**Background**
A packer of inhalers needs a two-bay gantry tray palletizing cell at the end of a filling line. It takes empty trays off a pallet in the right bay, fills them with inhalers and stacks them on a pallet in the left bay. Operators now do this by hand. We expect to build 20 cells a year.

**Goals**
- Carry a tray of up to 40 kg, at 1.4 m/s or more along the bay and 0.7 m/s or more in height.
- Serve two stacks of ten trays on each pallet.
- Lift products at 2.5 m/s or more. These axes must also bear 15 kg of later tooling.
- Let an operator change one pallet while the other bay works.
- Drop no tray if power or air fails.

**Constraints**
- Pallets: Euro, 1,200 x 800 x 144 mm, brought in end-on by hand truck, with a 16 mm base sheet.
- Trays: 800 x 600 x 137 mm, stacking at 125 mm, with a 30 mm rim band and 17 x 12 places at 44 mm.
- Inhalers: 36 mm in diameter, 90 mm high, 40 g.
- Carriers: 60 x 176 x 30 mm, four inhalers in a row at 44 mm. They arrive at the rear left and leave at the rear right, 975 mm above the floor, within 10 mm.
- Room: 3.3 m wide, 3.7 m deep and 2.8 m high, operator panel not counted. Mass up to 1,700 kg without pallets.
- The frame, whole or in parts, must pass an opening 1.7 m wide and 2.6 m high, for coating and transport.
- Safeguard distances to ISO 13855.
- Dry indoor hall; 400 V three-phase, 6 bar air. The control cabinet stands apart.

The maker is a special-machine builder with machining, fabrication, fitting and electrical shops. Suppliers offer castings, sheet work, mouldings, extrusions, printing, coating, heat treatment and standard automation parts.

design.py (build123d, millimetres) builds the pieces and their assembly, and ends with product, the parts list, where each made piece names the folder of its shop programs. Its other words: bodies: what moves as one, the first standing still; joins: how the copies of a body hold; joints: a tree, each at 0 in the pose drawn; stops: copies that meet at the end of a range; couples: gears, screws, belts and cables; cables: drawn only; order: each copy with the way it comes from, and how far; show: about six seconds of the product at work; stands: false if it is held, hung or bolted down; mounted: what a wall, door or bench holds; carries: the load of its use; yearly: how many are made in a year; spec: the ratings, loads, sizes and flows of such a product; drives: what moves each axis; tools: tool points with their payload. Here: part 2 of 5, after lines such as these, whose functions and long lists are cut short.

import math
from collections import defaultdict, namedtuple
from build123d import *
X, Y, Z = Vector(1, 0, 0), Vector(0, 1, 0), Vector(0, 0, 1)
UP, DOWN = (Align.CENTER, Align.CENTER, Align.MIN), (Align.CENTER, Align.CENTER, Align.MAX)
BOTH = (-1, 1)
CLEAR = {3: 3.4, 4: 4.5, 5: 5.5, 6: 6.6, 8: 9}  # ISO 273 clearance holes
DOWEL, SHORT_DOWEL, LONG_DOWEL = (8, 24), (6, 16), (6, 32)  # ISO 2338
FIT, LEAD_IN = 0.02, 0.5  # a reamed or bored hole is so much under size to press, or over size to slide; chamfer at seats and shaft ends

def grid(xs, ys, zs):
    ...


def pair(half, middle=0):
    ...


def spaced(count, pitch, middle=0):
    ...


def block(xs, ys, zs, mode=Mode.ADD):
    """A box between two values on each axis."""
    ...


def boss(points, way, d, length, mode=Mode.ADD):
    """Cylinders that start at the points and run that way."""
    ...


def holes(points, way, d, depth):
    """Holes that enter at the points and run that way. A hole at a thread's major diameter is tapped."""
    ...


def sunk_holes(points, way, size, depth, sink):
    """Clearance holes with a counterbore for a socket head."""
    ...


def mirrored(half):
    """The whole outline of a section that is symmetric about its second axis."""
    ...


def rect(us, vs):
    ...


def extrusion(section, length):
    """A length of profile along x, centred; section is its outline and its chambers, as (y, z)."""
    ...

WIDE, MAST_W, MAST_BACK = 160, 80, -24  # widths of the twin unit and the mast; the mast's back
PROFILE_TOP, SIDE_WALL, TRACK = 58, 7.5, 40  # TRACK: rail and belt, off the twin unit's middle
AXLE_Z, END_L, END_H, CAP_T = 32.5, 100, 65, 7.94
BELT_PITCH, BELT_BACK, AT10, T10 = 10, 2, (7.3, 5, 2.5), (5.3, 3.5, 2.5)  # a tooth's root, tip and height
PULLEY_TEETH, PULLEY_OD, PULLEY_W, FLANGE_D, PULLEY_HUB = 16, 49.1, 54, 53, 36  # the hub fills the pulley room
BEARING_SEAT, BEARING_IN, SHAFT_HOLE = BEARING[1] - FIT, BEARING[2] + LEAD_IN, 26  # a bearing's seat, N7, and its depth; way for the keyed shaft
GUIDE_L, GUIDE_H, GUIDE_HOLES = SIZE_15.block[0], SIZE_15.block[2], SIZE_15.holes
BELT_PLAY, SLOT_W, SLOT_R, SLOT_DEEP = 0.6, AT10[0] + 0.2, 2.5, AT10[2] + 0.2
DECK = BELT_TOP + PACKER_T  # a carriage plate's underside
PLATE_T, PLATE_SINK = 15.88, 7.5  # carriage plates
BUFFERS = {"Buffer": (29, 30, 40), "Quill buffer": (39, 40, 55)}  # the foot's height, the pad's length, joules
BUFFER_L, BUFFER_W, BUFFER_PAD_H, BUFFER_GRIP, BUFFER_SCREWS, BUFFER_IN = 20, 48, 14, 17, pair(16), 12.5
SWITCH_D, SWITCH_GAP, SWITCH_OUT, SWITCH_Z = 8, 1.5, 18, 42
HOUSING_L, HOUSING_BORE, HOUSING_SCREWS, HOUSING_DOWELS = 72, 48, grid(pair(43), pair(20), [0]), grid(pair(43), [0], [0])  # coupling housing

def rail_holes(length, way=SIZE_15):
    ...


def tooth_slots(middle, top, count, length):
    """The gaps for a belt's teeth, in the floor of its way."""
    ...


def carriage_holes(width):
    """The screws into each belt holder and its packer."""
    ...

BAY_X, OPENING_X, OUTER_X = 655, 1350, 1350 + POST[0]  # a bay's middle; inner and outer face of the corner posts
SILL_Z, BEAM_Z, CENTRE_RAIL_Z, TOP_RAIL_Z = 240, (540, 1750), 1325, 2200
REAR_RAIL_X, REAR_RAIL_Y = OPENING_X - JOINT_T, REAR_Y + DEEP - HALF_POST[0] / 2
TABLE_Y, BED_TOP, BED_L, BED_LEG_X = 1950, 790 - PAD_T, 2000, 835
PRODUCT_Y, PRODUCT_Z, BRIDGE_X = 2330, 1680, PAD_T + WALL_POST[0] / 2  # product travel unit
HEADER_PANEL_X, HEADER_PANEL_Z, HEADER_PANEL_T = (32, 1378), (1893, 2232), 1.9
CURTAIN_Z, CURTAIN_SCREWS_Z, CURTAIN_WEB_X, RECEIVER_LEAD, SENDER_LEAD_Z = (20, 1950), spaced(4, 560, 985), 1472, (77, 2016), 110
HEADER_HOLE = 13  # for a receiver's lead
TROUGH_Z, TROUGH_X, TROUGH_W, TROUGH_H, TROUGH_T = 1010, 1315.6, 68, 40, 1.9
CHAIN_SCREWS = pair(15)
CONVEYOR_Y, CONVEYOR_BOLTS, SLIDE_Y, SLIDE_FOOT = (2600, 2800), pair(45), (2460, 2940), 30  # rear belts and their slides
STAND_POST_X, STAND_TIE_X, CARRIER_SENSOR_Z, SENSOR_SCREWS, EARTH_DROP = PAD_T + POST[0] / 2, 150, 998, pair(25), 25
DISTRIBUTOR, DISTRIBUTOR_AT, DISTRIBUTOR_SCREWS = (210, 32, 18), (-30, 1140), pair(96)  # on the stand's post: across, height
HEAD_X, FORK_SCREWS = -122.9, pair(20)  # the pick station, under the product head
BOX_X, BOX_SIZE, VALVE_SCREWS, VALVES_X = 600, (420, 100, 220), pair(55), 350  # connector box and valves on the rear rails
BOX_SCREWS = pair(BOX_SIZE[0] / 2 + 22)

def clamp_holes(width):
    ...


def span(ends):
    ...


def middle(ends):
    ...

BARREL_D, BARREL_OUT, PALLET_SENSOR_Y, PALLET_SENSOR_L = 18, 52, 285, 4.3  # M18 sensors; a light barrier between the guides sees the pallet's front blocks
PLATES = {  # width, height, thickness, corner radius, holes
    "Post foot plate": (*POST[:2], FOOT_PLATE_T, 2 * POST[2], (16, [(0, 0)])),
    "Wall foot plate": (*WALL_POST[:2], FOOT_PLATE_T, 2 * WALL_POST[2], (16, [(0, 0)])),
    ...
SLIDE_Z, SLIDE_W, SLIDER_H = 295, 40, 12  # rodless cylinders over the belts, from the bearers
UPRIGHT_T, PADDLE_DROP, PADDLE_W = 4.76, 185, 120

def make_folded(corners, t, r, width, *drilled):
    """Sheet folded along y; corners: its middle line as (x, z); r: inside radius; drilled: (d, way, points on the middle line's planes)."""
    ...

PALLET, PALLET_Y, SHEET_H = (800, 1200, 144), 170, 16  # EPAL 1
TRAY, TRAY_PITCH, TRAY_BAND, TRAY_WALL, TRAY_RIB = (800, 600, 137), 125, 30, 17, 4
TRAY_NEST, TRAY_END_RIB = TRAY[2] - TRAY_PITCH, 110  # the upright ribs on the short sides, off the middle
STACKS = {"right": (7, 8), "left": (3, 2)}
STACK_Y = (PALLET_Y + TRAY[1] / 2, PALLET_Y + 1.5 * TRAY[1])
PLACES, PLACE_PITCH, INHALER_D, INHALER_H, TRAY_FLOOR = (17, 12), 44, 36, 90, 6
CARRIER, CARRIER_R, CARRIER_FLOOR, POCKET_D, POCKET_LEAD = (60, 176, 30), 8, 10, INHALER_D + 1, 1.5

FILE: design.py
def make_inhaler():
    with BuildPart() as inhaler:
        Cylinder(INHALER_D / 2, INHALER_H - 8, align=UP)
        Cylinder(INHALER_D / 2 - 5, INHALER_H, align=UP)
    return inhaler.part


def make_carrier():
    with BuildPart() as carrier:
        with BuildSketch():
            RectangleRounded(*CARRIER[:2], CARRIER_R)
        extrude(amount=CARRIER[2])
        holes(grid([0], spaced(4, PLACE_PITCH), [CARRIER[2]]), -Z, POCKET_D, CARRIER[2] - CARRIER_FLOOR)
        chamfer(carrier.faces().sort_by(Axis.Z)[-1].edges().filter_by(GeomType.CIRCLE).group_by(SortBy.RADIUS)[-1], POCKET_LEAD)
    return carrier.part


CHAIN_END = 30  # from an end's screws to its tip
WALL_CHAIN, MAST_CHAIN, SMALL_CHAIN = (56, 50, 132), (50, 35, 57), (32, 25, 42)  # width, height, bend radius
TRAVEL_CHAIN = (38, 35, 125)  # it bends the head motor's cable at ten diameters
CHAIN_FLOOR, CHAIN_WEB, SHOE_L, SHOE_T = 4, 3, 50, 6  # the shoe is the bracket at the moving end
ANGLES = {  # foot, leg, wall, height of the chain
    "Chain driver": (63.5, 63.5, 6.35, 48.5), "Small chain driver": (38.1, 38.1, 4.76, 25),
    "Table chain driver": (63.5, 114.3, 6.35, 99), "Chain anchor": (38.1, 38.1, 4.76, 25)}
ANGLE_L, ANGLE_FOOT_IN, ANGLE_SCREWS = 60, 13.1, pair(20)


def chain_span(size):
    """From the seat of a chain's fixed end to the seat of its shoe."""
    return size[1] + 2 * size[2] + SHOE_T


def chain_path(radius, fixed, moving, s):
    """The point (x, z) and the heading, s along a chain from its fixed end; the bend is about the origin."""
    if s <= fixed:
        return (fixed - s, -radius), 180
    if (turn := (s - fixed) / radius) < math.pi:
        return (-radius * math.sin(turn), -radius * math.cos(turn)), 180 - math.degrees(turn)
    return (s - fixed - math.pi * radius, radius), 0


def make_chain(size, fixed, moving):
    """Two rows of links, notched at the pins and tied by crossbars, with a floor at each end; one solid, without the dividers between its cables."""
    width, high, radius = size
    total, bracket = fixed + moving + math.pi * radius, 2 * CHAIN_END
    count = round((total - 2 * bracket) / (high + 6))
    pitch = (total - 2 * bracket) / count

    def beside(s, out):
        (x, z), heading = chain_path(radius, fixed, moving, s)
        return x - out * math.sin(math.radians(heading)), z + out * math.cos(math.radians(heading))

    pins = [bracket + k * pitch for k in range(count + 1)]
    edge = [(0, 1), *[(s + u * high, v) for s in pins for u, v in ((-0.14, 1), (0, 0.6), (0.14, 1))], (total, 1)]
    outline = Wire.make_polygon([beside(s, v * high / 2) for s, v in edge] + [beside(s, -v * high / 2) for s, v in reversed(edge)])
    eyes = [Wire.make_circle(0.13 * high, Plane(beside(s, 0))) for s in pins if fixed - pitch < s < total - moving + pitch]
    bars = [[beside(s + pitch * u, side * v) for u, v in rect((0.32, 0.68), (high / 2 - 4, high / 2 - 2))] for s in pins[1:-2] for side in BOTH]
    floors = [[beside(*p) for p in rect(ends, (high / 2 - CHAIN_FLOOR, high / 2))] for ends in ((0, bracket - 10), (total - bracket + 10, total))]
    with BuildPart() as chain:
        sides = [Solid.extrude(Plane.XZ.offset(y) * Face(outline, eyes), -Y * CHAIN_WEB) for y in (-width / 2, width / 2 - CHAIN_WEB)]
        ties = [Solid.extrude(Plane.XZ.offset(CHAIN_WEB - width / 2) * Face(Wire.make_polygon(p)), -Y * (width - 2 * CHAIN_WEB)) for p in bars + floors]
        add(sides + ties, clean=False)
        holes(grid(pair(CHAIN_SCREWS[1], fixed - CHAIN_END), [0], [-radius - high / 2]), Z, CLEAR[5], CHAIN_FLOOR)
    return chain.part


def make_shoe(size):
    with BuildPart() as shoe:
        Box(SHOE_L, size[0], SHOE_T, align=UP)
        holes(grid(CHAIN_SCREWS, [0], [0]), Z, 5, SHOE_T)
    return shoe.part


def make_angle(foot, leg, wall, chain):
    """Its foot is screwed down on z = 0; a chain's end lies on the leg's outside, x = 0."""
    with BuildPart() as angle:
        block((0, foot), pair(ANGLE_L / 2), (0, wall))
        block((0, wall), pair(ANGLE_L / 2), (0, leg))
        holes(grid([foot - ANGLE_FOOT_IN], ANGLE_SCREWS, [0]), Z, CLEAR[5], wall)
        holes(grid([0], CHAIN_SCREWS, [chain]), X, CLEAR[5], wall)
    return angle.part


# ---------------------------------------------------------------- gantries: carriage, mast, arm and grippers
MAST_Z, MAST_AHEAD, ARM_BEHIND = 1245, 115, 170  # mast's middle; its place ahead of the carriage's middle; the arm's behind the mast
JAW_STROKE, JAW_SPARE = 25, 2  # a jaw meets the tray's rim so far before the end of its stroke, and clamps it
JAW_OPEN = JAW_STROKE - JAW_SPARE
POSE = {"right": (STACK_Y[1], 1265, 0), "left": (TABLE_Y, 1765, JAW_OPEN)}  # arm's middle y, its underside z, jaws open by
CARRIAGE_L, MAST_CARRIAGE_X, MAST_DOWEL_IN = 280, (-180, 125), 14  # a dowel in the lower carriage bears the mast's weight
LIFT_PLATE_L, LIFT_PLATE_Y = 330, (-40, 262)
ARM_L, ARM_H, ARM_TIP, ARM_FLAT, ARM_W, CHEEK_T, ARM_FLOOR_T = 803, 300, 35, 57, 153, 12.7, 15.88
WINDOWS, WINDOW_FIRST, WINDOW_PITCH, WINDOW_L, CHORDS = 4, 60, 135, 105, (40, 32)  # chords: lower and upper
ARM_SLOPE = (ARM_H - ARM_TIP) / (ARM_L - ARM_FLAT)
CHEEK_Y = pair((ARM_W - CHEEK_T) / 2)
ROOT_SCREWS_Z, DOWEL_Z = (30, 150, 270), 90
FLOOR_SCREWS_X = (70, 150, 420, 760)
SPACERS, SPACER_D = [(35, 215), (315, 180)], 19.05
ARM_ROOT_X = OPENING_X - 2 * (DECK + PLATE_T) + MAST_BACK
GRIP_X = ARM_ROOT_X - BAY_X  # the tray's middle, from the arm's root
CHANNEL, CHANNEL_X = (152.4, 57.15, 6.35), (135, 455)  # gripper channel, from the tray's middle
GRIP_RAIL_L, GRIP_RAIL_X, GRIP_RAIL_SCREWS, GRIP_GUIDE_X = 120, 391, grid(pair(30), [0], [0]), 365
CARRIER_T, CARRIER_W, CARRIER_X, ROD_DROP = 28.575, 50.8, (335, 388), 8  # the jaw's carrier
CYLINDER_W, CYLINDER_L, CYLINDER_TG, ROD_OUT = 35.5, 62, 22, 6  # ISO 21287 compact cylinder 20 x 25
ROD_Z = -CHANNEL[2] - GUIDE_H - ROD_DROP
CYLINDER_X = CARRIER_X[0] - ROD_OUT - JAW_SPARE - CYLINDER_L
LUG_T, LUG_H, LUG_SCREWS, CHANNEL_SCREWS = 15.88, 50.8, pair(26), grid([160], pair(45), [0])
JAW_T, JAW_BACK, JAW_LIP, JAW_BEVEL, JAW_PLAY, JAW_TAPER = 5, 27, 13, (5, 3), 0.6, 30  # play over the rim and beside each rib; the ends' taper in degrees
JAW_FACE, JAW_TOP = TRAY[0] / 2 - GRIP_GUIDE_X, -CHANNEL[2] - GUIDE_H - CARRIER_T
JAW_BOTTOM = PALLET[2] + SHEET_H + TRAY_NEST + STACKS["right"][1] * TRAY_PITCH - TRAY_BAND - POSE["right"][1]  # the lip, under the tray's band
VALVES, VALVES_AT, BOARD, BOARD_AT, BOARD_SCREWS, STANDOFF_H = (90, 70, 62), 100, (80, 56, 1.6), 206, grid(pair(35), pair(23), [0]), 8
VALVE_W = 18  # one solenoid valve
ARM_WAY, HOSE_WAY_X = (275, 40), 208  # the cables' hole in the lift plate: height over the arm's underside, diameter; the hoses' in a channel
SCANNER, SCANNER_BAR = (110, 38, 32), (120, 76.2, 38.1)
MAST_CHAIN_Z, MAST_CHAIN_OUT, LIFT_DRIVER_X = 1300, DECK - ANGLES["Chain driver"][3], 60  # fixed end's screws; off the mast's z = 0; driver over the lift carriage's middle
WALL_CHAIN_TOP = TROUGH_Z + chain_span(WALL_CHAIN)
MAST_CHAIN_Y = MAST_W / 2 + chain_span(MAST_CHAIN)
MAST_CHAIN_RUN = MAST_CHAIN_Y - SHOE_T - MAST_CHAIN[1] / 2
MAST_HOLES = [(grid([WALL_CHAIN_TOP + ANGLES["Chain driver"][0] - ANGLE_FOOT_IN - MAST_Z], ANGLE_SCREWS, [MAST_BACK]), Z, 5, 13),
              ([(BEAM_Z[0] - MAST_Z, 0, MAST_BACK)], Z, DOWEL[0] + FIT, 5),
              *[(grid(pair(CHAIN_SCREWS[1], MAST_CHAIN_Z - MAST_Z), [s * MAST_W / 2], [MAST_CHAIN_OUT]), -Y * s, 5, 13) for s in BOTH]]


def make_carriage_plate():
    with BuildPart() as plate:
        block(MAST_CARRIAGE_X, pair(WIDE / 2), (0, PLATE_T))
        sunk_holes(carriage_holes(WIDE), -Z, 5, PLATE_T, PLATE_SINK)
        holes([(-MAST_AHEAD, 0, 0)], Z, DOWEL[0] - FIT, PLATE_T)
        holes([(v - MAST_AHEAD, u, 0) for u, v, _ in clamp_holes(MAST_W)], Z, 6, PLATE_T)
    return plate.part


def make_lift_plate(hand):
    """x up, y to the rear; the left one is the right one's mirror image."""
    with BuildPart() as plate:
        block(pair(LIFT_PLATE_L / 2), LIFT_PLATE_Y, (0, PLATE_T))
        sunk_holes(carriage_holes(MAST_W), -Z, 5, PLATE_T, PLATE_SINK)
        cheeks = [ARM_BEHIND + y for y in CHEEK_Y]
        holes(grid([z - ARM_H / 2 for z in ROOT_SCREWS_Z], cheeks, [0]), Z, CLEAR[6], PLATE_T)
        holes(grid([DOWEL_Z - ARM_H / 2], cheeks[:1], [0]), Z, DOWEL[0] + FIT, PLATE_T)
        holes(grid(pair(ANGLE_SCREWS[1], LIFT_DRIVER_X), [MAST_CHAIN_Y + ANGLES["Chain driver"][0] - ANGLE_FOOT_IN], [0]), Z, 5, PLATE_T)
        holes([(ARM_WAY[0] - ARM_H / 2, MAST_CHAIN_RUN, 0)], Z, ARM_WAY[1], PLATE_T)
        if hand < 0:
            mirror(about=Plane.XZ, mode=Mode.REPLACE)
    return plate.part


def arm_top(x):
    return ARM_H - (x - ARM_FLAT) * ARM_SLOPE


def make_cheek():
    with BuildPart() as cheek:
        with BuildSketch(Plane.XZ):
            Polygon((0, 0), (ARM_L, 0), (ARM_L, ARM_TIP), (ARM_FLAT, ARM_H), (0, ARM_H), align=None)
            for k in range(WINDOWS):
                a, b = WINDOW_FIRST + k * WINDOW_PITCH, WINDOW_FIRST + k * WINDOW_PITCH + WINDOW_L
                with BuildSketch(mode=Mode.SUBTRACT) as window:
                    Polygon((a, CHORDS[0]), (b, CHORDS[0]), (b, arm_top(b) - CHORDS[1]), (a, arm_top(a) - CHORDS[1]), align=None)
                    fillet(window.vertices(), 8)
        extrude(amount=CHEEK_T / 2, both=True)
        holes(grid([0], [0], ROOT_SCREWS_Z), X, 6, 23)
        holes([(0, 0, DOWEL_Z)], X, DOWEL[0] - FIT, 16)
        holes([(x, -CHEEK_T / 2, z) for x, z in [(x, ARM_FLOOR_T / 2) for x in FLOOR_SCREWS_X] + SPACERS], Y, CLEAR[5], CHEEK_T)
    return cheek.part


def make_arm_floor():
    half = ARM_W / 2 - CHEEK_T
    with BuildPart() as floor:
        with BuildSketch():
            Rectangle(ARM_L, 2 * half, align=(Align.MIN, Align.CENTER))
            for x, length in ((28, 22), (GRIP_X - HOSE_WAY_X, 44), *[(x, 100) for x in pair(75, GRIP_X)], (GRIP_X + HOSE_WAY_X, 44)):
                with Locations((x, 0)):
                    RectangleRounded(length, 70, 10, mode=Mode.SUBTRACT)
        extrude(amount=ARM_FLOOR_T)
        for s in BOTH:
            holes(grid(FLOOR_SCREWS_X, [s * half], [ARM_FLOOR_T / 2]), -Y * s, 5, 18)
            holes([(GRIP_X + s * x, y, 0) for x, y, _ in CHANNEL_SCREWS + grid([CYLINDER_X - LUG_T / 2], LUG_SCREWS, [0])], Z, 6, ARM_FLOOR_T)
        holes(grid([VALVES_AT + u for u in VALVE_SCREWS], [0], [0]), Z, 5, ARM_FLOOR_T)
        holes([(BOARD_AT + x, y, 0) for x, y, _ in BOARD_SCREWS], Z, 3, ARM_FLOOR_T)
        holes([(GRIP_X, 0, 0)], Z, BARREL_D, ARM_FLOOR_T)
    return floor.part


def make_spacer():
    length = ARM_W - 2 * CHEEK_T
    with BuildPart() as spacer:
        Cylinder(SPACER_D / 2, length)
        for s in BOTH:
            holes([(0, 0, s * length / 2)], -Z * s, 5, 17)
    return spacer.part


def make_bar(d, length):
    with BuildPart() as bar:
        Cylinder(d / 2, length, align=UP)
    return bar.part


def make_pin(d, length):
    with BuildPart() as pin:
        Cylinder(d / 2, length, align=UP)
        chamfer(pin.edges().filter_by(GeomType.CIRCLE), 0.6)
    return pin.part


def channel_section():
    w, high, wall = CHANNEL
    return mirrored([(0, -wall), (w / 2 - wall, -wall), (w / 2 - wall, -high), (w / 2, -high), (w / 2, 0), (0, 0)]), []


def make_gripper_channel():
    wall = CHANNEL[2]
    with BuildPart() as channel:
        with Locations((middle(CHANNEL_X), 0, 0)):
            add(extrusion(channel_section(), span(CHANNEL_X)))
        holes(CHANNEL_SCREWS + grid([CYLINDER_X - LUG_T / 2], LUG_SCREWS, [0]), -Z, CLEAR[6], wall)
        holes([(GRIP_RAIL_X + x, y, 0) for x, y, _ in GRIP_RAIL_SCREWS], -Z, 4, wall)
        holes([(HOSE_WAY_X, 0, 0)], -Z, 23, wall)
    return channel.part


def make_cylinder_lug():
    """Hangs in the channel; the cylinder's rear lies on z = 0."""
    with BuildPart() as lug:
        top = -ROD_Z - CHANNEL[2]
        block((top - LUG_H, top), pair(LUG_SCREWS[1] + 8), (-LUG_T, 0))
        holes(grid(pair(CYLINDER_TG / 2), pair(CYLINDER_TG / 2), [0]), -Z, CLEAR[5], LUG_T)
        holes(grid([top], LUG_SCREWS, [-LUG_T / 2]), -X, CLEAR[6], LUG_H)
    return lug.part


def make_cylinder():
    with BuildPart() as body:
        with BuildSketch():
            RectangleRounded(CYLINDER_W, CYLINDER_W, 3.5)
        extrude(amount=CYLINDER_L)
        holes(grid(pair(CYLINDER_TG / 2), pair(CYLINDER_TG / 2), [0]), Z, 5, 12)
        holes([(0, 0, CYLINDER_L)], -Z, 10.1, CYLINDER_L - 10)
        for y in pair(CYLINDER_W / 2):  # sensor grooves
            block(pair(2.6), pair(3, y), (12, CYLINDER_L - 12), Mode.SUBTRACT)
        boss(grid([-CYLINDER_W / 2], [0], (6, CYLINDER_L - 6)), -X, 9, 8)  # push-in fittings with check valves
    return body.part


def make_cylinder_rod():
    with BuildPart() as rod:
        boss([(0, 0, 12)], Z, 10, CYLINDER_L + ROD_OUT - 12)
        boss([(0, 0, CYLINDER_L + ROD_OUT)], Z, 8, 14)
    return rod.part


def make_jaw_carrier():
    with BuildPart() as carrier:
        block([x - GRIP_GUIDE_X for x in CARRIER_X], pair(CARRIER_W / 2), (0, CARRIER_T))
        holes(GUIDE_HOLES, Z, CLEAR[5], CARRIER_T)
        holes([(CARRIER_X[0] - GRIP_GUIDE_X, 0, ROD_DROP)], X, 8, 20)
    return carrier.part


def jaw_section():
    """(x, z) from the middle of the carrier's underside: a back that presses on the tray's rim, a lip under the rim, and one over it."""
    face, tip, low, (run, rise) = JAW_FACE, JAW_FACE - JAW_LIP, JAW_BOTTOM - JAW_TOP, JAW_BEVEL
    high = low + TRAY_BAND + JAW_PLAY
    return [(-JAW_BACK, 0), (face + JAW_T, 0), (face + JAW_T, low - JAW_T), (tip, low - JAW_T), (tip, low - rise), (tip + run, low), (face, low),
            (face, high), (tip + run, high), (tip, high + rise), (tip, high + JAW_T), (face, high + JAW_T), (face, -JAW_T), (-JAW_BACK, -JAW_T)]


def jaw_half_width(x):
    return TRAY_END_RIB - TRAY_RIB / 2 - JAW_PLAY + (x - JAW_FACE) * math.tan(math.radians(JAW_TAPER))


def make_jaw():
    """Its tapered ends enter between the tray's ribs, centre the tray from 8 off, and hold it along the travel."""
    ends = (-JAW_BACK - 1, JAW_FACE + JAW_T + 1)
    with BuildPart() as jaw:
        with BuildSketch(Plane.XZ):
            Polygon(*jaw_section()[::-1], align=None)
        extrude(amount=jaw_half_width(ends[1]), both=True)
        with BuildSketch():
            Polygon(*[(x, s * jaw_half_width(x)) for s in BOTH for x in ends[::-s]], align=None)
        extrude(amount=JAW_BOTTOM, both=True, mode=Mode.INTERSECT)
        holes(GUIDE_HOLES, -Z, CLEAR[5], JAW_T)
    return jaw.part


def make_box(size, r, *drilled):
    """The plain housing of a bought unit."""
    with BuildPart() as box:
        with BuildSketch():
            RectangleRounded(*size[:2], r)
        extrude(amount=size[2])
        for d, points, depth in drilled:
            holes([(p[0], p[1], 0) for p in points], Z, d, depth)
    return box.part


def make_valves():
    """Manifold with four solenoid valves and their push-in fittings."""
    length, width, high = VALVES
    with BuildPart() as valves:
        block(pair(VALVE_SCREWS[1] + 8), pair(width / 2), (0, 8))
        block(pair(length / 2), pair(width / 2), (0, 26))
        for x in spaced(4, length / 4):
            block(pair(VALVE_W / 2, x), pair(width / 2 - 3), (26, high))
            boss(grid([x], pair(14), [high]), Z, 11, 10)
        holes(grid(VALVE_SCREWS, [0], [0]), Z, CLEAR[5], 8)
    return valves.part


def make_standoff():
    with BuildPart() as standoff:
        with BuildSketch():
            RegularPolygon(2.75, 6, major_radius=False)
        extrude(amount=STANDOFF_H)
        Cylinder(1.5, 4.5, align=DOWN)
        holes([(0, 0, STANDOFF_H)], -Z, 3, 6)
    return standoff.part


def make_scanner_bar():
    length, width, high = SCANNER_BAR
    with BuildPart() as bar:
        Box(length, width, high, align=UP)
        holes(grid(pair(span(FLOOR_SCREWS_X[:2]) / 2), [-width / 2], [high - ARM_FLOOR_T / 2]), Y, CLEAR[5], width)
        holes(grid(pair(20), [0], [0]), Z, CLEAR[5], high)
    return bar.part


def make_scanner():
    with BuildPart() as scanner:
        Box(*SCANNER, align=DOWN)
        block((SCANNER[0] / 2 - 16, SCANNER[0] / 2), pair(SCANNER[1] / 2), (-SCANNER[2] - 20, 0))
        chamfer(scanner.edges().filter_by(Axis.Y), 2)
        holes(grid(pair(20), [0], [0]), -Z, 5, 13)
        block(pair(25), pair(12), (-SCANNER[2], 1 - SCANNER[2]), Mode.SUBTRACT)  # window
    return scanner.part


# ---------------------------------------------------------------- table
TABLE_AT, TABLE_PLATE, TABLE_T, TABLE_DRIVER_Y = -650, (830, 630), 9.53, -155
RISER, RISER_L, RISER_BOLTS = (88.9, 50.8, 4.76), 600, grid(pair(45), pair(48), [0])
LOCATOR, LOCATOR_SEAT, LOCATOR_R, LOCATOR_SCREWS = (70, 70, 20), 10, 8, [(12, -22), (-22, 12)]
LOCATOR_LEAD, LOCATOR_SINK = 5, 8
TRAY_SENSOR_AT, TRAY_SENSOR_L = (0, -85, 0), 11
LOCATOR_AT = (TRAY[0] / 2 - 22, TRAY[1] / 2 - 22)  # the corners of a tray's foot, with 1 of play


def make_table_carriage():
    with BuildPart() as plate:
        block(pair(CARRIAGE_L / 2), (TABLE_DRIVER_Y, WIDE / 2), (0, PLATE_T))
        sunk_holes(carriage_holes(WIDE), -Z, 5, PLATE_T, PLATE_SINK)
        holes(RISER_BOLTS, Z, 6, PLATE_T)
        holes(grid(ANGLE_SCREWS, [TABLE_DRIVER_Y + ANGLES["Table chain driver"][0] - ANGLE_FOOT_IN], [0]), Z, 5, PLATE_T)
    return plate.part


def locator_screws():
    return [(sx * (LOCATOR_AT[0] + u), sy * (LOCATOR_AT[1] + v), 0) for sx in BOTH for sy in BOTH for u, v in LOCATOR_SCREWS]


def make_table_plate():
    with BuildPart() as table:
        with BuildSketch():
            RectangleRounded(*TABLE_PLATE, 15)
            with GridLocations(230, 350, 3, 2):
                RectangleRounded(190, 150, 25, mode=Mode.SUBTRACT)
        extrude(amount=TABLE_T)
        holes(RISER_BOLTS, Z, CLEAR[6], TABLE_T)
        holes(locator_screws(), Z, 5, TABLE_T)
        holes([TRAY_SENSOR_AT], Z, SWITCH_D, TABLE_T)
    return table.part


def make_locator():
    """A corner nest: the tray's foot slides down the bevel into the recess at -x, -y."""
    with BuildPart() as locator:
        Box(*LOCATOR, align=UP)
        with BuildSketch(Plane.XY.offset(LOCATOR_SEAT)):
            RectangleRounded(*LOCATOR[:2], LOCATOR_R, align=Align.MAX)
        extrude(amount=LOCATOR[2], mode=Mode.SUBTRACT)
        chamfer([e for e in locator.edges().group_by(Axis.Z)[-1] if max(e.center().X, e.center().Y) < 0.1 and min(e.center().X, e.center().Y) > 0.1 - LOCATOR[0] / 2], LOCATOR_LEAD)
        sunk_holes([(u, v, LOCATOR[2]) for u, v in LOCATOR_SCREWS], -Z, 5, LOCATOR[2], LOCATOR_SINK)
    return locator.part


# ---------------------------------------------------------------- product handler; on its carriage x runs to the rear and y down
QUILL_X, QUILL_RANGE, QUILL_DOWN = -120, (-305, 25), -278  # the moving profile's place on the carriage; from buffer to buffer; its working stroke
PRODUCT_AT = TABLE_Y - PRODUCT_Y - QUILL_X
PRODUCT_PLATE_X, PRODUCT_PLATE_Y, PRODUCT_TOWER = (-175, 140), (-250, 145), (-60, 105, -420)  # the tower carries the drive and the travel's chain
QUILL_W, QUILL_Z, QUILL_L, QUILL_UP = 90, (-51, 19), 1060, 256  # its section about the rail's seat; its middle over the carriage's
QUILL_GUIDES, QUILL_RAIL_L, QUILL_RAIL_UP, QUILL_PORTS = pair(115), 680, 140, pair(39)
QUILL_WAY, VACUUM_AT = (-195, -38), (98, -140)  # the hoses' way through the profile; the vacuum valves
QUILL_MID = GUIDE_H - MAST_W / 2  # the belt's and the head's plane
OMEGA_W, QUILL_HOLDER, QUILL_HOLDER_SLOTS, QUILL_SLOT_L, QUILL_HOLDER_SCREWS = 25, (84, 52, 15.88), 8, 28, grid(pair(25), pair(19), [0])
HOLDER_SHIFT, SHIFT_SLOT_W, TENSION_Z, TENSION_GAP = 8, 7, 6, 8  # a screw through the quill's cap draws the upper holder along its slots
QUILL_HOLDERS, PULLEY_UP, IDLER_D, IDLER_W = (-140, QUILL_UP + (QUILL_L - QUILL_HOLDER[0]) / 2 - TENSION_GAP), 275, 50, 34
BELT_BACK_X = QUILL_X + QUILL_W / 2 + QUILL_HOLDER[2]
PULLEY_X = BELT_BACK_X + IDLER_D + 2 + END_L / 2
IDLER_AT = [(BELT_BACK_X + IDLER_D / 2, v) for v in pair(PULLEY_OD / 2 + BELT_BACK + IDLER_D / 2, -PULLEY_UP)]
QUILL_BUFFERS = [s * (BUFFERS["Quill buffer"][1] + BUFFER_L / 2) - edge - end for s, edge, end in zip(BOTH, PRODUCT_PLATE_Y[::-1], QUILL_RANGE[::-1])]  # they meet the plate's edges
QUILL_SWITCH, QUILL_SWITCH_AHEAD = (35.5, 125), 15  # off the quill's middle and under the carriage's; it sees a screw's head before each buffer
QUILL_FLAGS = grid([s * QUILL_SWITCH_AHEAD - end - QUILL_SWITCH[1] for s, end in zip(BOTH, QUILL_RANGE)], QUILL_SWITCH[:1], QUILL_Z[1:])
HEAD, CUP_H, PIN_OFF, PIN_D, PIN_L, PIN_IN, PIN_POINT = (42, 176, 30), 21, 15, 5, 42, 10, (2.4, 8)
PIN_HOLES = [p for y in spaced(4, PLACE_PITCH) for p in grid(pair(PIN_OFF), pair(PIN_OFF, y), [-HEAD[2]])]
SMALL_CHAIN_SPAN, SMALL_FOOT = chain_span(SMALL_CHAIN), ANGLES["Small chain driver"][0] - ANGLE_FOOT_IN
TRAVEL_DRIVER, QUILL_DRIVER = (0, -WIDE / 2 - chain_span(TRAVEL_CHAIN)), (QUILL_X - QUILL_W / 2 - SMALL_CHAIN_SPAN, -170)
TRAVEL_CHAIN_X, TRAVEL_BEND_X, QUILL_CHAIN_UP = 40, -455, 130
SMALL_CHAIN_OUT = ANGLES["Small chain driver"][3]
SHORT_HOLES = [(grid(pair(CHAIN_SCREWS[1], TRAVEL_CHAIN_X), [-WIDE / 2], [DECK - SMALL_CHAIN_OUT]), Y, 5, SIDE_WALL)]
QUILL_CAP = (span(QUILL_Z), QUILL_W + 4 * TENSION_Z, CAP_T)
QUILL_CAP_SCREWS = grid([0], (*QUILL_PORTS, -QUILL_W / 2 - TENSION_Z), [CAP_T])  # the last one tensions the belt
PLATES["Quill cap"] = (*QUILL_CAP, 3, (CLEAR[5], QUILL_CAP_SCREWS))
PLATES["Belt cover"] = (*QUILL_HOLDER[:2], 4.76, 2, (CLEAR[5], QUILL_HOLDER_SCREWS))


def make_product_plate():
    with BuildPart() as plate:
        with BuildSketch() as outline:
            (front, rear), (top, foot), (near, far, peak), ear = PRODUCT_PLATE_X, PRODUCT_PLATE_Y, PRODUCT_TOWER, QUILL_DRIVER[0] - 38
            Polygon((front, foot), (front, -130), (ear, -130), (ear, top), (near, top), (near, peak), (far, peak), (far, -225), (rear, -225), (rear, foot), align=None)
            fillet(outline.vertices(), 10)
        extrude(amount=PLATE_T)
        sunk_holes(carriage_holes(WIDE), -Z, 5, PLATE_T, PLATE_SINK)
        holes([(QUILL_X + v, y + u, 0) for y in QUILL_GUIDES for u, v, _ in GUIDE_HOLES], Z, CLEAR[5], PLATE_T)
        holes([(PULLEY_X + u, v - PULLEY_UP, 0) for u, v, _ in HOUSING_SCREWS], Z, CLEAR[5], PLATE_T)
        holes([(PULLEY_X + u, v - PULLEY_UP, 0) for u, v, _ in HOUSING_DOWELS], Z, LONG_DOWEL[0] + FIT, PLATE_T)
        holes([(PULLEY_X, -PULLEY_UP, 0)], Z, SHAFT_HOLE, PLATE_T)
        holes([(QUILL_X - QUILL_SWITCH[0], QUILL_SWITCH[1], 0)], Z, SWITCH_D, PLATE_T)
        holes([(x, y, 0) for x, y in IDLER_AT], Z, 8, PLATE_T)
        holes([(VACUUM_AT[0], VACUUM_AT[1] + u, 0) for u in VALVE_SCREWS], Z, 5, PLATE_T)
        holes(grid(pair(ANGLE_SCREWS[1], TRAVEL_DRIVER[0]), [TRAVEL_DRIVER[1] - SMALL_FOOT], [0]), Z, 5, PLATE_T)
        holes(grid([QUILL_DRIVER[0] - SMALL_FOOT], pair(ANGLE_SCREWS[1], QUILL_DRIVER[1]), [0]), Z, 5, PLATE_T)
    return plate.part


def quill_section():
    w, (low, high) = QUILL_W / 2, QUILL_Z
    return mirrored([(0, low), (w, low), (w, high), (26, high), (26, 0), (0, 0)]), [rect((s * 5, s * 33), (low + 6, -8))[::s] for s in BOTH]


def make_quill():
    """The product lift's moving profile: x up, about its own middle."""
    with BuildPart() as quill:
        add(extrusion(quill_section(), QUILL_L))
        holes([(x + QUILL_RAIL_UP - QUILL_UP, y, 0) for x, y, _ in rail_holes(QUILL_RAIL_L)], -Z, 4, 13)
        holes([(x - QUILL_UP, y, z) for x, y, z in QUILL_FLAGS], -Z, 6, 14)
        holes(grid([x - QUILL_UP for x in QUILL_BUFFERS], BUFFER_SCREWS, [0]), -Z, 5, 8)
        holes([(x - QUILL_UP + u, -QUILL_W / 2, QUILL_MID + v) for x in QUILL_HOLDERS for u, v, _ in QUILL_HOLDER_SCREWS], Y, 5, 12)
        holes(grid(pair(CHAIN_SCREWS[1], QUILL_CHAIN_UP - QUILL_UP), [QUILL_W / 2], [GUIDE_H - SMALL_CHAIN_OUT]), -Y, 5, 11)
        for s in BOTH:
            holes(grid([s * QUILL_L / 2], QUILL_PORTS, [QUILL_MID]), -X * s, 5, 17)
        holes([(QUILL_WAY[0], -QUILL_W / 2, QUILL_WAY[1])], Y, 13, QUILL_W)
    return quill.part


def make_quill_belt_holder():
    """Grips an end of the quill's belt by eight teeth; x is outward, where the tension screw enters."""
    length, _, high = QUILL_HOLDER
    with BuildPart() as holder:
        Box(*QUILL_HOLDER, align=UP)
        block(pair(length / 2), pair((OMEGA_W + BELT_PLAY) / 2), (high - BELT_BACK, high), Mode.SUBTRACT)
        tooth_slots(0, high, QUILL_HOLDER_SLOTS, QUILL_SLOT_L)
        with BuildSketch():
            with Locations(*QUILL_HOLDER_SCREWS):
                SlotCenterToCenter(HOLDER_SHIFT, SHIFT_SLOT_W)
        extrude(amount=high, mode=Mode.SUBTRACT)
        holes([(length / 2, 0, TENSION_Z)], -X, 5, 24)
    return holder.part


def make_omega_belt():
    """About its pulley: clamped at both ends of the profile, it passes between the idlers; the teeth are left off."""
    r, turn, x0 = PULLEY_OD / 2, IDLER_D / 2, BELT_BACK_X - PULLEY_X
    y0 = r + BELT_BACK + turn
    with BuildPart() as belt:
        with BuildSketch():
            for s, end in ((1, PULLEY_UP - QUILL_HOLDERS[0] + QUILL_HOLDER[0] / 2), (-1, QUILL_HOLDERS[1] - PULLEY_UP + QUILL_HOLDER[0] / 2)):
                with BuildLine():
                    ThreePointArc((r, 0), (r * 0.6, s * r * 0.8), (0, s * r))
                    Line((0, s * r), (x0 + turn, s * r))
                    RadiusArc((x0 + turn, s * r), (x0 - BELT_BACK, s * y0), s * (turn + BELT_BACK))
                    Polyline((x0 - BELT_BACK, s * y0), (x0 - BELT_BACK, s * end), (x0, s * end), (x0, s * y0))
                    RadiusArc((x0, s * y0), (x0 + turn, s * (r + BELT_BACK)), -s * turn)
                    Line((x0 + turn, s * (r + BELT_BACK)), (0, s * (r + BELT_BACK)))
                    RadiusArc((0, s * (r + BELT_BACK)), (r + BELT_BACK, 0), s * (r + BELT_BACK))
                    Line((r + BELT_BACK, 0), (r, 0))
                make_face()
        extrude(amount=OMEGA_W / 2, both=True)
    return belt.part


def make_idler_stud():
    with BuildPart() as stud:
        with BuildSketch(Plane.XZ):
            Polygon((0, -12), (4, -12), (4, 0), (9, 0), (9, 22.9), (6, 22.9), (6, 57.1), (9, 57.1), (9, 62), (0, 62), align=None)
        revolve(axis=Axis.Z)
    return stud.part


def make_head():
    """Suction head, hanging from z = 0; x across the row of cups."""
    with BuildPart() as head:
        Box(*HEAD, align=DOWN)
        cups = spaced(4, PLACE_PITCH)
        holes(grid([0], cups, [0]), -Z, 4.2, HEAD[2])
        for z, way in ((0, -Z), (-HEAD[2], Z)):
            holes(grid([0], cups, [z]), way, 5, 9)
        holes(PIN_HOLES, Z, PIN_D + 0.1, PIN_IN)
        sunk_holes(grid([0], QUILL_PORTS, [-HEAD[2]]), Z, 5, HEAD[2], 6)
    return head.part


def make_locating_pin():
    r, (tip, cone) = PIN_D / 2, PIN_POINT
    with BuildPart() as pin:
        with BuildSketch(Plane.XZ):
            Polygon((0, -PIN_L), (tip / 2, -PIN_L), (r, cone - PIN_L), (r, PIN_IN - LEAD_IN), (r - LEAD_IN, PIN_IN), (0, PIN_IN), align=None)
        revolve(axis=Axis.Z)
    return pin.part


def make_cup_fitting():
    with BuildPart() as fitting:
        with BuildSketch():
            RegularPolygon(4, 6, major_radius=False)
        extrude(amount=-3)
        boss([(0, 0, 4.5)], -Z, 5, 4.5)
        boss([(0, 0, 0)], -Z, 4.5, 7.5)
        holes([(0, 0, 4.5)], -Z, 2.2, 12)
    return fitting.part


def make_cup():
    outside = [(3.75, -3), (3.75, -7.5), (9.2, -11.3), (9.2, -12.1), (6.2, -16), (10, -CUP_H)]
    with BuildPart() as cup:
        with BuildSketch(Plane.XZ):
            Polygon(*[(x - 1.5, z) for x, z in outside], *reversed(outside), align=None)
        revolve(axis=Axis.Z)
    return cup.part


def make_push_in():
    with BuildPart() as fitting:
        Cylinder(5, 16, align=UP)
        Cylinder(2.5, 4, align=DOWN)
        holes([(0, 0, 16)], -Z, 2.2, 20)
        holes([(0, 0, 16)], -Z, 4.1, 12)
    return fitting.part


# ---------------------------------------------------------------- rear belts and carrier slides
BED_PROFILE, CONVEYOR_L, ROLLER_D, ROLLER_L, ROLLER_OUT, FLAT_BELT = (170, 60), 2100, 50, 160, 29, (140, 1.5)  # 4 between roller and bed: no room for a finger
BED_SIDE, BED_FLOOR, BED_DECK = 10, 6.5, 5  # the bed's walls; the belt returns between the sides, with 5 at each
CROWN, CROWN_FLAT = 0.5, 70  # the rollers taper to their ends, and keep the belt in the middle
ROLLER_Z, CHEEK_PLATE, TRACKING = BED_PROFILE[1] - ROLLER_D / 2, (150, 48, 4.76), 4  # the plates shift in slots to track the belt
CHEEK_PLATE_HOLES = (-55, -15, 50)  # two screws into the bed, then the roller's axle
ROLLER_PLATE_X = CONVEYOR_L / 2 + ROLLER_OUT - CHEEK_PLATE_HOLES[2]
CARRIERS_X = {0: (HEAD_X, 240), 1: (BED_LEG_X - 100,)}
LANE_HALF = CARRIER[1] / 2 + 0.5  # from a belt's middle to the fence on its outside, and to the guide between the belts
PADDLE_REACH = LANE_HALF + UPRIGHT_T / 2
FENCE_TOP, FENCE_LEG, FENCE_L, FENCE_SCREWS_X, FENCE_SCREW_Z = 13.5, (6.5, 30), 1900, spaced(5, 450), -15  # heights from the bed's top
FENCE_FACES = (LANE_HALF - BED_PROFILE[0] / 2, span(CONVEYOR_Y) - LANE_HALF - BED_PROFILE[0] / 2)  # from the bed's side
CARRIER_GUIDE_X, CARRIER_GUIDE_MITRE = (-720, 680), 60  # it ends before the slides, with a slope that leads each lane in
STOP_PLATE, STOP_SCREWS = (40, 130, 9.53), grid(pair(11), [-53.5], [0])  # at the pick belt's end, beside the paddle
STOP_X = BED_LEG_X + (PADDLE_W + STOP_PLATE[0]) / 2 + 2
PLATES["Carrier stop"] = (*STOP_PLATE, 5, (CLEAR[5], STOP_SCREWS))
FORK_W, FORK_T, FORK_BACK, FORK_ROOM, FORK_REACH = 100, 15.88, 20, 3, 18  # its back and its notch's floor before the carrier's end; its tips past it
FORK_Z = BED_PROFILE[1] + FENCE_TOP + 0.3 + FORK_T / 2  # it slides over the fence, which keeps it from turning
FORK_CYLINDER_Y = CONVEYOR_Y[0] + LANE_HALF - CARRIER[1] - FORK_ROOM - FORK_BACK - JAW_OPEN - ROD_OUT - CYLINDER_L
FORK_BRACKET = (63.5, 114.3, 6.35)  # foot, leg, wall
FORK_FOOT = REAR_RAIL_Y - FORK_CYLINDER_Y + FORK_BRACKET[2]


def conveyor_section():
    w, h = BED_PROFILE[0] / 2, BED_PROFILE[1]
    return rect(pair(w), (0, h)), [rect(pair(w - BED_SIDE), (BED_FLOOR, h - BED_DECK))]


def make_conveyor_bed():
    with BuildPart() as bed:
        add(extrusion(conveyor_section(), CONVEYOR_L))
        holes(grid(pair(BED_LEG_X), CONVEYOR_BOLTS, [0]), Z, 6, BED_FLOOR)
        for s in BOTH:
            holes(grid([e * (ROLLER_PLATE_X + x) for e in BOTH for x in CHEEK_PLATE_HOLES[:2]], [s * BED_PROFILE[0] / 2], [ROLLER_Z]), -Y * s, 5, BED_SIDE)
            holes(grid(FENCE_SCREWS_X, [s * BED_PROFILE[0] / 2], [BED_PROFILE[1] + FENCE_SCREW_Z]), -Y * s, 5, BED_SIDE)
    return bed.part


def make_roller_plate():
    with BuildPart() as plate:
        with BuildSketch():
            RectangleRounded(*CHEEK_PLATE[:2], 6)
            with Locations(*[(x, 0) for x in CHEEK_PLATE_HOLES[:2]]):
                SlotCenterToCenter(TRACKING, CLEAR[5], mode=Mode.SUBTRACT)
        extrude(amount=CHEEK_PLATE[2])
        holes([(CHEEK_PLATE_HOLES[2], 0, 0)], Z, CLEAR[5], CHEEK_PLATE[2])
    return plate.part

def fence_section():
    """(outward from the bed's side, up from its top)."""
    (leg, drop), (near, far), under = FENCE_LEG, FENCE_FACES, FLAT_BELT[1] + 0.5
    return [(0, -drop), (leg, -drop), (leg, under), (far, under), (far, FENCE_TOP), (near, FENCE_TOP), (near, 0), (0, 0)], []


def fence_screws(ends):
    return grid([x for x in FENCE_SCREWS_X if ends[0] < x < ends[1]], FENCE_LEG[:1], [FENCE_SCREW_Z])


def make_carrier_fence():
    with BuildPart() as fence:
        add(extrusion(fence_section(), FENCE_L))
        holes(fence_screws(pair(FENCE_L / 2)), -Y, CLEAR[5], FENCE_LEG[0])
        holes([(STOP_X + x, middle(FENCE_FACES), FENCE_TOP) for x, _, _ in STOP_SCREWS], -Z, 5, FENCE_TOP)
    return fence.part


def make_carrier_guide():
    slope, sides = math.tan(math.radians(CARRIER_GUIDE_MITRE)), (-1, FENCE_FACES[1] + 1)
    with BuildPart() as guide:
        add(extrusion(fence_section(), FENCE_L))
        with BuildSketch():
            Polygon(*[(x + slope * y, y) for x, y in rect(CARRIER_GUIDE_X, sides)], align=None)
        extrude(amount=2 * FENCE_LEG[1], both=True, mode=Mode.INTERSECT)
        holes(fence_screws(CARRIER_GUIDE_X), -Y, CLEAR[5], FENCE_LEG[0])
    return guide.part


def make_centring_fork():
    """Its two slopes take a carrier by its round corners from 13 off, centre it under the head, and press it to the guide."""
    flank = CARRIER[0] / 2 - CARRIER_R * (2 - math.sqrt(2))  # where a slope passes the carrier's end
    tips = FORK_BACK + FORK_ROOM + FORK_REACH
    with BuildPart() as fork:
        with BuildSketch() as outline:
            Polygon(*mirrored([(FORK_W / 2, 0), (FORK_W / 2, tips), (flank + FORK_REACH, tips), (flank - FORK_ROOM, FORK_BACK)]), align=None)
            fillet(outline.vertices(), 2)
        extrude(amount=FORK_T / 2, both=True)
        holes([(0, 0, 0)], Y, 8, FORK_BACK)
    return fork.part


def make_fork_bracket():
    """Its foot is screwed down on z = 0; the cylinder's rear lies on the inside of the leg."""
    foot, leg, wall = FORK_BRACKET
    with BuildPart() as bracket:
        block((0, foot), pair(ANGLE_L / 2), (0, wall))
        block((0, wall), pair(ANGLE_L / 2), (0, leg))
        holes(grid([FORK_FOOT], FORK_SCREWS, [0]), Z, CLEAR[5], wall)
        holes(grid([0], pair(CYLINDER_TG / 2), pair(CYLINDER_TG / 2, FORK_Z)), X, CLEAR[5], wall)
    return bracket.part


def make_roller_axle(core):
    """core: the diameter of what stands still inside the shell."""
    with BuildPart() as axle:
        Cylinder(6, BED_PROFILE[0])
        Cylinder(core / 2, ROLLER_L - 20.2)
        for s in BOTH:
            holes([(0, 0, s * BED_PROFILE[0] / 2)], -Z * s, 5, 12)
    return axle.part


def make_roller_shell():
    with BuildPart() as shell:
        with BuildSketch(Plane.XZ):
            half = [(6.05, ROLLER_L / 2), (ROLLER_D / 2 - CROWN, ROLLER_L / 2), (ROLLER_D / 2, CROWN_FLAT / 2)]
            Polygon(*[(r, -z) for r, z in half], *half[::-1], align=None)
        revolve(axis=Axis.Z)
        Cylinder(ROLLER_D / 2 - 3, ROLLER_L - 20, mode=Mode.SUBTRACT)
    return shell.part


def make_flat_belt():
    with BuildPart() as belt:
        with BuildSketch(Plane.XZ):
            SlotCenterToCenter(CONVEYOR_L + 2 * ROLLER_OUT, ROLLER_D + 2 * FLAT_BELT[1])
            SlotCenterToCenter(CONVEYOR_L + 2 * ROLLER_OUT, ROLLER_D, mode=Mode.SUBTRACT)
        extrude(amount=FLAT_BELT[0] / 2, both=True)
    return belt.part


def slide_outline(play):
    w = SLIDE_W / 2 + play
    return rect(pair(w), pair(w)), []


def make_slide_barrel():
    with BuildPart() as barrel:
        add(extrusion(slide_outline(0), span(SLIDE_Y)))
        for s in BOTH:
            block((s * 140, s * span(SLIDE_Y) / 2), pair(SLIDE_W / 2 + 6), (-SLIDE_W / 2, SLIDE_W / 2 + 6))
            holes(grid([s * span(SLIDE_Y) / 2], pair(14), [0]), -X * s, 5, 12)
    return barrel.part


def make_slider():
    with BuildPart() as slider:
        block(pair(40), pair(SLIDE_W / 2 + 6), (-SLIDE_W / 2 - SLIDER_H, SLIDE_W / 2 + 6))
        add(extrusion(slide_outline(0.05), 80), mode=Mode.SUBTRACT)
        holes(grid(pair(20), [0], [-SLIDE_W / 2 - SLIDER_H]), Z, 5, 10)
    return slider.part


# ---------------------------------------------------------------- light curtains
COLUMN, COLUMN_Y, COLUMN_WALL, COLUMN_SLOT, COLUMN_R, COLUMN_CAP_H = (58, 60), -370, 3, 30, 8, 10
STACK_SENSOR, STACK_SENSOR_BEVEL, DISTRIBUTOR_SOCKETS, CAP_PLUG = (90, 44, 36), 16, spaced(6, 28), 20
STICK, BRACKET_T, BRACKET_Z, LEAD_HOLE = (38, 29), 3.04, CURTAIN_Z, 11
COVER_OUT, COVER_DROP = COLUMN[1] / 2 - COLUMN_Y - HEADER_PANEL_T - 2, (52, 135)  # from the header panel to the lip's front; the flange on the header, and the lip
COVER_HALF = (CURTAIN_WEB_X / 2 - 1, CURTAIN_WEB_X / 2 - BRACKET_T - COLUMN[0] - 2)  # half its width over the brackets, and between the columns
GROMMETS = {"Header grommet": (HEADER_HOLE, HEADER_PANEL_T, 5), "Column grommet": (LEAD_HOLE, BRACKET_T + COLUMN_WALL, 5)}  # hole, wall, bore


def arc(centre, r, start, end, count=4):
    return [(round(centre[0] + r * math.cos(a), 2), round(centre[1] + r * math.sin(a), 2)) for a in (math.radians(start + (end - start) * k / count) for k in range(count + 1))]


def column_section():
    """x from the back toward the bay, where the slot is; the round corners are facets."""
    (w, h), t, r = COLUMN, COLUMN_WALL, COLUMN_R
    half = [(w, COLUMN_SLOT / 2), *arc((w - r, h / 2 - r), r, 0, 90), *arc((r, h / 2 - r), r, 90, 180)]
    inner = [*arc((r, h / 2 - r), r - t, 180, 90), *arc((w - r, h / 2 - r), r - t, 90, 0), (w - t, COLUMN_SLOT / 2)]
    flip = lambda points: [(x, -y) for x, y in reversed(points)]
    return half + flip(half) + flip(inner) + inner, []


def make_column():
    with BuildPart() as column:
        with BuildSketch():
            Polygon(*column_section()[0], align=None)
        extrude(amount=span(CURTAIN_Z) / 2, both=True)
        holes(grid([0], [0], BRACKET_SCREWS), X, CLEAR[5], COLUMN_WALL)
        holes(grid([0], [0], pair(middle(CURTAIN_Z) - SENDER_LEAD_Z)), X, LEAD_HOLE, COLUMN_WALL)
        holes(grid([COLUMN[0] / 2], [COLUMN[1] / 2], pair((span(CURTAIN_Z) - CAP_PLUG) / 2)), -Y, 3, COLUMN_WALL)  # the caps' screws, at the rear
    return column.part


def make_curtain_cover():
    """Closes the gap between a header and its curtain; x is outward. Its ends are cut out round the columns, and its holes suit either bay."""
    wide, neck = COVER_HALF
    with BuildPart() as cover:
        add(make_folded(*FOLDED["Curtain cover"]))
        for s in BOTH:
            for xs in ((-1, 5), (COVER_OUT - COLUMN[1], COVER_OUT + 1)):
                block(xs, (s * neck, s * (wide + 1)), (-COVER_DROP[1] - 1, HEADER_PANEL_T + 1), Mode.SUBTRACT)
    return cover.part


def make_column_cap():
    """Plugs a column's end, on z = 0, and holds the end of the sensor."""
    (w, h), t = COLUMN, COLUMN_WALL
    with BuildPart() as cap:
        with BuildSketch():
            with Locations((w / 2, 0)):
                RectangleRounded(w, h, COLUMN_R)
        extrude(amount=COLUMN_CAP_H)
        chamfer(cap.faces().sort_by(Axis.Z)[-1].edges(), 3)
        with BuildSketch():
            with Locations((w / 2, 0)):
                RectangleRounded(w - 2 * t - 0.6, h - 2 * t - 0.6, COLUMN_R)
        extrude(amount=-CAP_PLUG)
        for s in BOTH:
            holes([(w / 2, s * h / 2, -CAP_PLUG / 2)], -Y * s, CLEAR[3], 10)
        block(pair(STICK[0] / 2 + 0.2, w - t - 3 - STICK[0] / 2), pair(STICK[1] / 2 + 0.2), (-CAP_PLUG, -5), Mode.SUBTRACT)
        holes([(w - t - 3 - STICK[0] / 2, 0, COLUMN_CAP_H)], -Z, 20.5, 20)
    return cap.part


def make_curtain():
    """A light curtain's sender or receiver, with its M12 socket on top."""
    length = span(CURTAIN_Z) - 10
    with BuildPart() as stick:
        Box(*STICK, length, align=UP)
        block((0, STICK[0] / 2 + 5), pair(STICK[1] / 2), (20, length - 20))
        boss([(0, 0, length)], Z, 20, 30)
        boss([(0, 0, length)], Z, 12, 38)
    return stick.part


def make_distance_sensor(bevel=0):
    """Its lens looks along z, or out of a bevel at 45 degrees toward +y."""
    length, width, high = STACK_SENSOR
    with BuildPart() as sensor:
        add(make_box(STACK_SENSOR, 5, (CLEAR[5], grid(SENSOR_SCREWS, [0], [0]), high)))
        lens = Plane((0, (width - bevel) / 2, high - bevel / 2), x_dir=X, z_dir=Y + Z) if bevel else Plane.XY.offset(high)
        split(bisect_by=lens, keep=Keep.BOTTOM)
        holes([lens.origin], -lens.z_dir, 14, 1)
    return sensor.part


def make_distributor():
    """Passive box with six M12 sockets."""
    with BuildPart() as box:
        add(make_box(DISTRIBUTOR, 4, (CLEAR[5], grid(DISTRIBUTOR_SCREWS, [0], [0]), DISTRIBUTOR[2])))
        boss(grid(DISTRIBUTOR_SOCKETS, [0], DISTRIBUTOR[2:]), Z, 15, 6)
    return box.part


def make_plug():
    with BuildPart() as plug:
        Cylinder(10, 20, align=UP)
        Cylinder(8, 62, align=UP)
        Cylinder(5, 80, align=UP)
        holes([(0, 0, 0)], Z, 12, 9)
    return plug.part


def make_grommet(hole, wall, bore):
    """The wall lies under z = 0."""
    r = hole / 2
    with BuildPart() as grommet:
        with BuildSketch(Plane.XZ):
            Polygon((bore / 2, 1.5), (bore / 2, -wall - 2), (r - 0.5, -wall - 2), (r + 1, -wall), (r, -wall), (r, 0), (r + 2, 0), (r + 2, 1.5), align=None)
        revolve(axis=Axis.Z)
    return grommet.part


def make_gland(entries):
    """A gland plate that seals and grips several cables; entries: (x, y, d)."""
    with BuildPart() as gland:
        block(*[(min(e[k] - e[2] / 2 for e in entries) - 4, max(e[k] + e[2] / 2 for e in entries) + 4) for k in (0, 1)], (0, 12))
        for x, y, d in entries:
            holes([(x, y, 0)], Z, d, 12)
    return gland.part


def make_earth_lug():
    with BuildPart() as lug:
        Cylinder(5.5, 1, align=UP)
        block((0, 12), pair(2.5), (0, 1))
        boss([(10, 0, 3)], X, 5.6, 12)
        holes([(0, 0, 0)], Z, 6.4, 1)
    return lug.part


def make_connector_box():
    """Terminal box, with the heavy-duty connectors to the cabinet on its back."""
    length, depth, high = BOX_SIZE
    with BuildPart() as box:
        Box(*BOX_SIZE, align=UP)
        fillet(box.edges().filter_by(Axis.Y), 8)
        block(pair(BOX_SCREWS[1] + 12), pair(20), (0, 3))
        holes(grid(BOX_SCREWS, [0], [0]), Z, CLEAR[6], 3)
        for x in spaced(5, 75):
            block(pair(22, x), (depth / 2, depth / 2 + 30), (50, 170))
        block(pair(length / 2 - 8), pair(depth / 2 - 2), (2, high - 2), Mode.SUBTRACT)
        block(pair(length / 2 - 8), pair(6), (2, 60))
    return box.part


# ---------------------------------------------------------------- operator panel and its arm
PANEL, PANEL_TOP, PANEL_TURN, PANEL_RIM, PANEL_LIP, PANEL_WALL = (540, 110, 650), 1743, 32, 55, 13, 3
PANEL_FRONT_T, PANEL_BACK_T, PANEL_SET_BACK, LIP_T, LID_T, PANEL_BEVEL, PANEL_WAY = 7.94, 4.76, 3, 4, 12.7, (28, 8), 25
SWING, SWING_L, SWING_Z, PIVOT_OUT = 28, 370, 2185, 56
SWING_RANGE, TURN_RANGE = (-60, 20), (-40, 70)  # a pin in a slot ends the one, a screw in a groove the other, before the panel meets the curtain
SWING_PIN_R, STOP_PIN, TURN_STOP = 33, (5, 5), (0, 31, 16)
ARM_TUBE, SOCKET_W, SOCKET_DEEP, ELBOW_DROP, COUPLING_H, CABLE_WAY = (50.8, 50.8, 3), 64, 40, 96, 95, 30
SCREEN, SCREEN_Z, GLASS, SCREEN_CUT, SCREEN_SCREWS = (372, 324), 61, (312, 243), (330, 280), grid(pair(175), pair(120), [0])
GLASS_UP, GLASS_ROOM, PANEL_REAR_WALL = 7, 1.2, 8
BUTTON_X, BUTTON_Z, STOP_AT, BUTTON_HOLE = spaced(6, 32, -31), (-168, -233), (122, -199), 22.5
OPERATOR_NOTCH, OPERATOR_T, OPERATOR_FIELD, OPERATOR_FIELD_R = (13, 3.2), 3.5, ((-131, 142), (-253, -148)), 8  # IEC 60947-5-1: the notch, and 6 at most with the legend holder; a pocket thins the plate
BUTTONS = (("Selector switch", "Green button", "White button", "Key switch", "Blanking plug", "Selector switch"),
           ("Green button", "White button", "Black button", "Key switch", "Blanking plug", "Green button"))
PANEL_SCREWS, BACK_SCREWS_IN = {"side": pair(200), "cross": pair(150)}, 41  # along each member; from the outer edge
FRONT_SCREWS = grid(PANEL_SCREWS["cross"], pair(PANEL[2] / 2 - PANEL_RIM - PANEL_LIP / 2), [0])
BACK_SCREWS = grid(pair(PANEL[0] / 2 - BACK_SCREWS_IN), PANEL_SCREWS["side"], [0]) + grid(PANEL_SCREWS["cross"], pair(PANEL[2] / 2 - BACK_SCREWS_IN), [0])
COUPLING_SCREWS = grid(pair(42), pair(22), [0])
PANEL_BOARD_AT = (0, -200)


def panel_section(kind):
    """(inward from the outer edge, back from the front). A side is bevelled; a cross member has a lip for the front plate."""
    rim, deep, t, seat = PANEL_RIM, PANEL[1], PANEL_WALL, PANEL_SET_BACK + PANEL_FRONT_T
    if kind == "side":
        wide, fall = PANEL_BEVEL
        return [(0, fall), (wide, 0), (rim, 0), (rim, deep), (0, deep)], [[(t, fall + 2), (wide, t), (rim - t, t), (rim - t, deep - PANEL_REAR_WALL), (t, deep - PANEL_REAR_WALL)]]
    lip = [(rim, seat), (rim + PANEL_LIP, seat), (rim + PANEL_LIP, seat + LIP_T), (rim, seat + LIP_T)]
    return [(LID_T, 1), (rim - 4, 1), (rim, PANEL_SET_BACK), *lip, (rim, deep), (LID_T, deep)], [rect((LID_T + t, rim - t), (t + 2, deep - PANEL_REAR_WALL))]


def make_panel_member(kind, top=False):
    """Along z; x inward, y to the back."""
    length = PANEL[2] - 2 * LID_T if kind == "side" else PANEL[0] - 2 * PANEL_RIM
    with BuildPart() as member:
        with BuildSketch():
            Polygon(*panel_section(kind)[0], align=None)
            Polygon(*panel_section(kind)[1][0], align=None, mode=Mode.SUBTRACT)
        extrude(amount=length / 2, both=True)
        holes(grid([BACK_SCREWS_IN], [PANEL[1]], PANEL_SCREWS[kind]), -Y, 4, PANEL_REAR_WALL)
        if kind == "cross":
            holes(grid([PANEL_RIM + PANEL_LIP / 2], [PANEL_SET_BACK], PANEL_SCREWS[kind]), Y, CLEAR[4], 20)
        if top:
            holes([(0, PANEL[1] / 2, 0)], X, PANEL_WAY, PANEL_RIM)
    return member.part


def make_panel_front():
    with BuildPart() as front:
        with BuildSketch():
            RectangleRounded(PANEL[0] - 2 * PANEL_RIM - 1, PANEL[2] - 2 * PANEL_RIM - 1, 2)
            with Locations((0, SCREEN_Z)):
                RectangleRounded(*SCREEN_CUT, 3, mode=Mode.SUBTRACT)
            with Locations(*grid(BUTTON_X, BUTTON_Z, [0]), STOP_AT):
                Circle(BUTTON_HOLE / 2, mode=Mode.SUBTRACT)
                Rectangle(*OPERATOR_NOTCH[::-1], align=(Align.CENTER, Align.MIN), mode=Mode.SUBTRACT)
        extrude(amount=PANEL_FRONT_T)
        with BuildSketch():
            with Locations(tuple(middle(ends) for ends in OPERATOR_FIELD)):
                RectangleRounded(*[span(ends) for ends in OPERATOR_FIELD], OPERATOR_FIELD_R)
        extrude(amount=PANEL_FRONT_T - OPERATOR_T, mode=Mode.SUBTRACT)
        holes([(x, y + SCREEN_Z, 0) for x, y, _ in SCREEN_SCREWS], Z, CLEAR[4], PANEL_FRONT_T)
        holes(FRONT_SCREWS, Z, 4, 6.5)
    return front.part


PLATES["Panel back"] = (PANEL[0] - 50, PANEL[2] - 50, PANEL_BACK_T, 8, (CLEAR[4], BACK_SCREWS), (3, [(PANEL_BOARD_AT[0] + x, PANEL_BOARD_AT[1] + y) for x, y, _ in BOARD_SCREWS]))
PLATES["Panel lid"], PLATES["Panel base"] = (*PANEL[:2], LID_T, 5, (5, COUPLING_SCREWS), (PANEL_WAY, [(0, 0)])), (*PANEL[:2], LID_T, 5)
GROMMETS["Panel grommet"] = (PANEL_WAY, PANEL_WALL, 19)
PLATES["Distribution board"] = (*BOARD, 2, (3.2, BOARD_SCREWS))


def make_touch_pc():
    with BuildPart() as pc:
        with BuildSketch():
            RectangleRounded(*SCREEN, 3)
        extrude(amount=7)
        Box(SCREEN_CUT[0] - 4, SCREEN_CUT[1] - 4, 55, align=DOWN)
        block(pair(GLASS[0] / 2 + GLASS_ROOM), pair(GLASS[1] / 2 + GLASS_ROOM, GLASS_UP), (5, 7), Mode.SUBTRACT)
        holes(SCREEN_SCREWS, Z, 4, 6)
    return pc.part


def make_operator(kind):
    """A 22 mm operator with its legend holder, on the plate's face; x is up."""
    with BuildPart() as operator:
        Cylinder(11, 22, align=DOWN)
        block((0, OPERATOR_NOTCH[0] - 0.4), pair(OPERATOR_NOTCH[1] / 2 - 0.2), (-2, 0))
        Cylinder(14.5, {"plug": 4, "stop": 14}.get(kind, 9), align=UP)
        if kind != "plug":
            block((0, 45), pair(14.5), (0, 2.5))
            Box(15, 15, 52, align=DOWN)  # contact block
        if kind == "selector":
            block(pair(13), pair(3), (0, 24))
        if kind == "key":
            Cylinder(9, 18, align=UP)
    return operator.part


def make_stop_mushroom():
    with BuildPart() as mushroom:
        Cylinder(14, 16, align=UP)
        boss([(0, 0, 16)], Z, 40, 16)
        fillet(mushroom.faces().sort_by(Axis.Z)[-1].edges(), 7)
    return mushroom.part
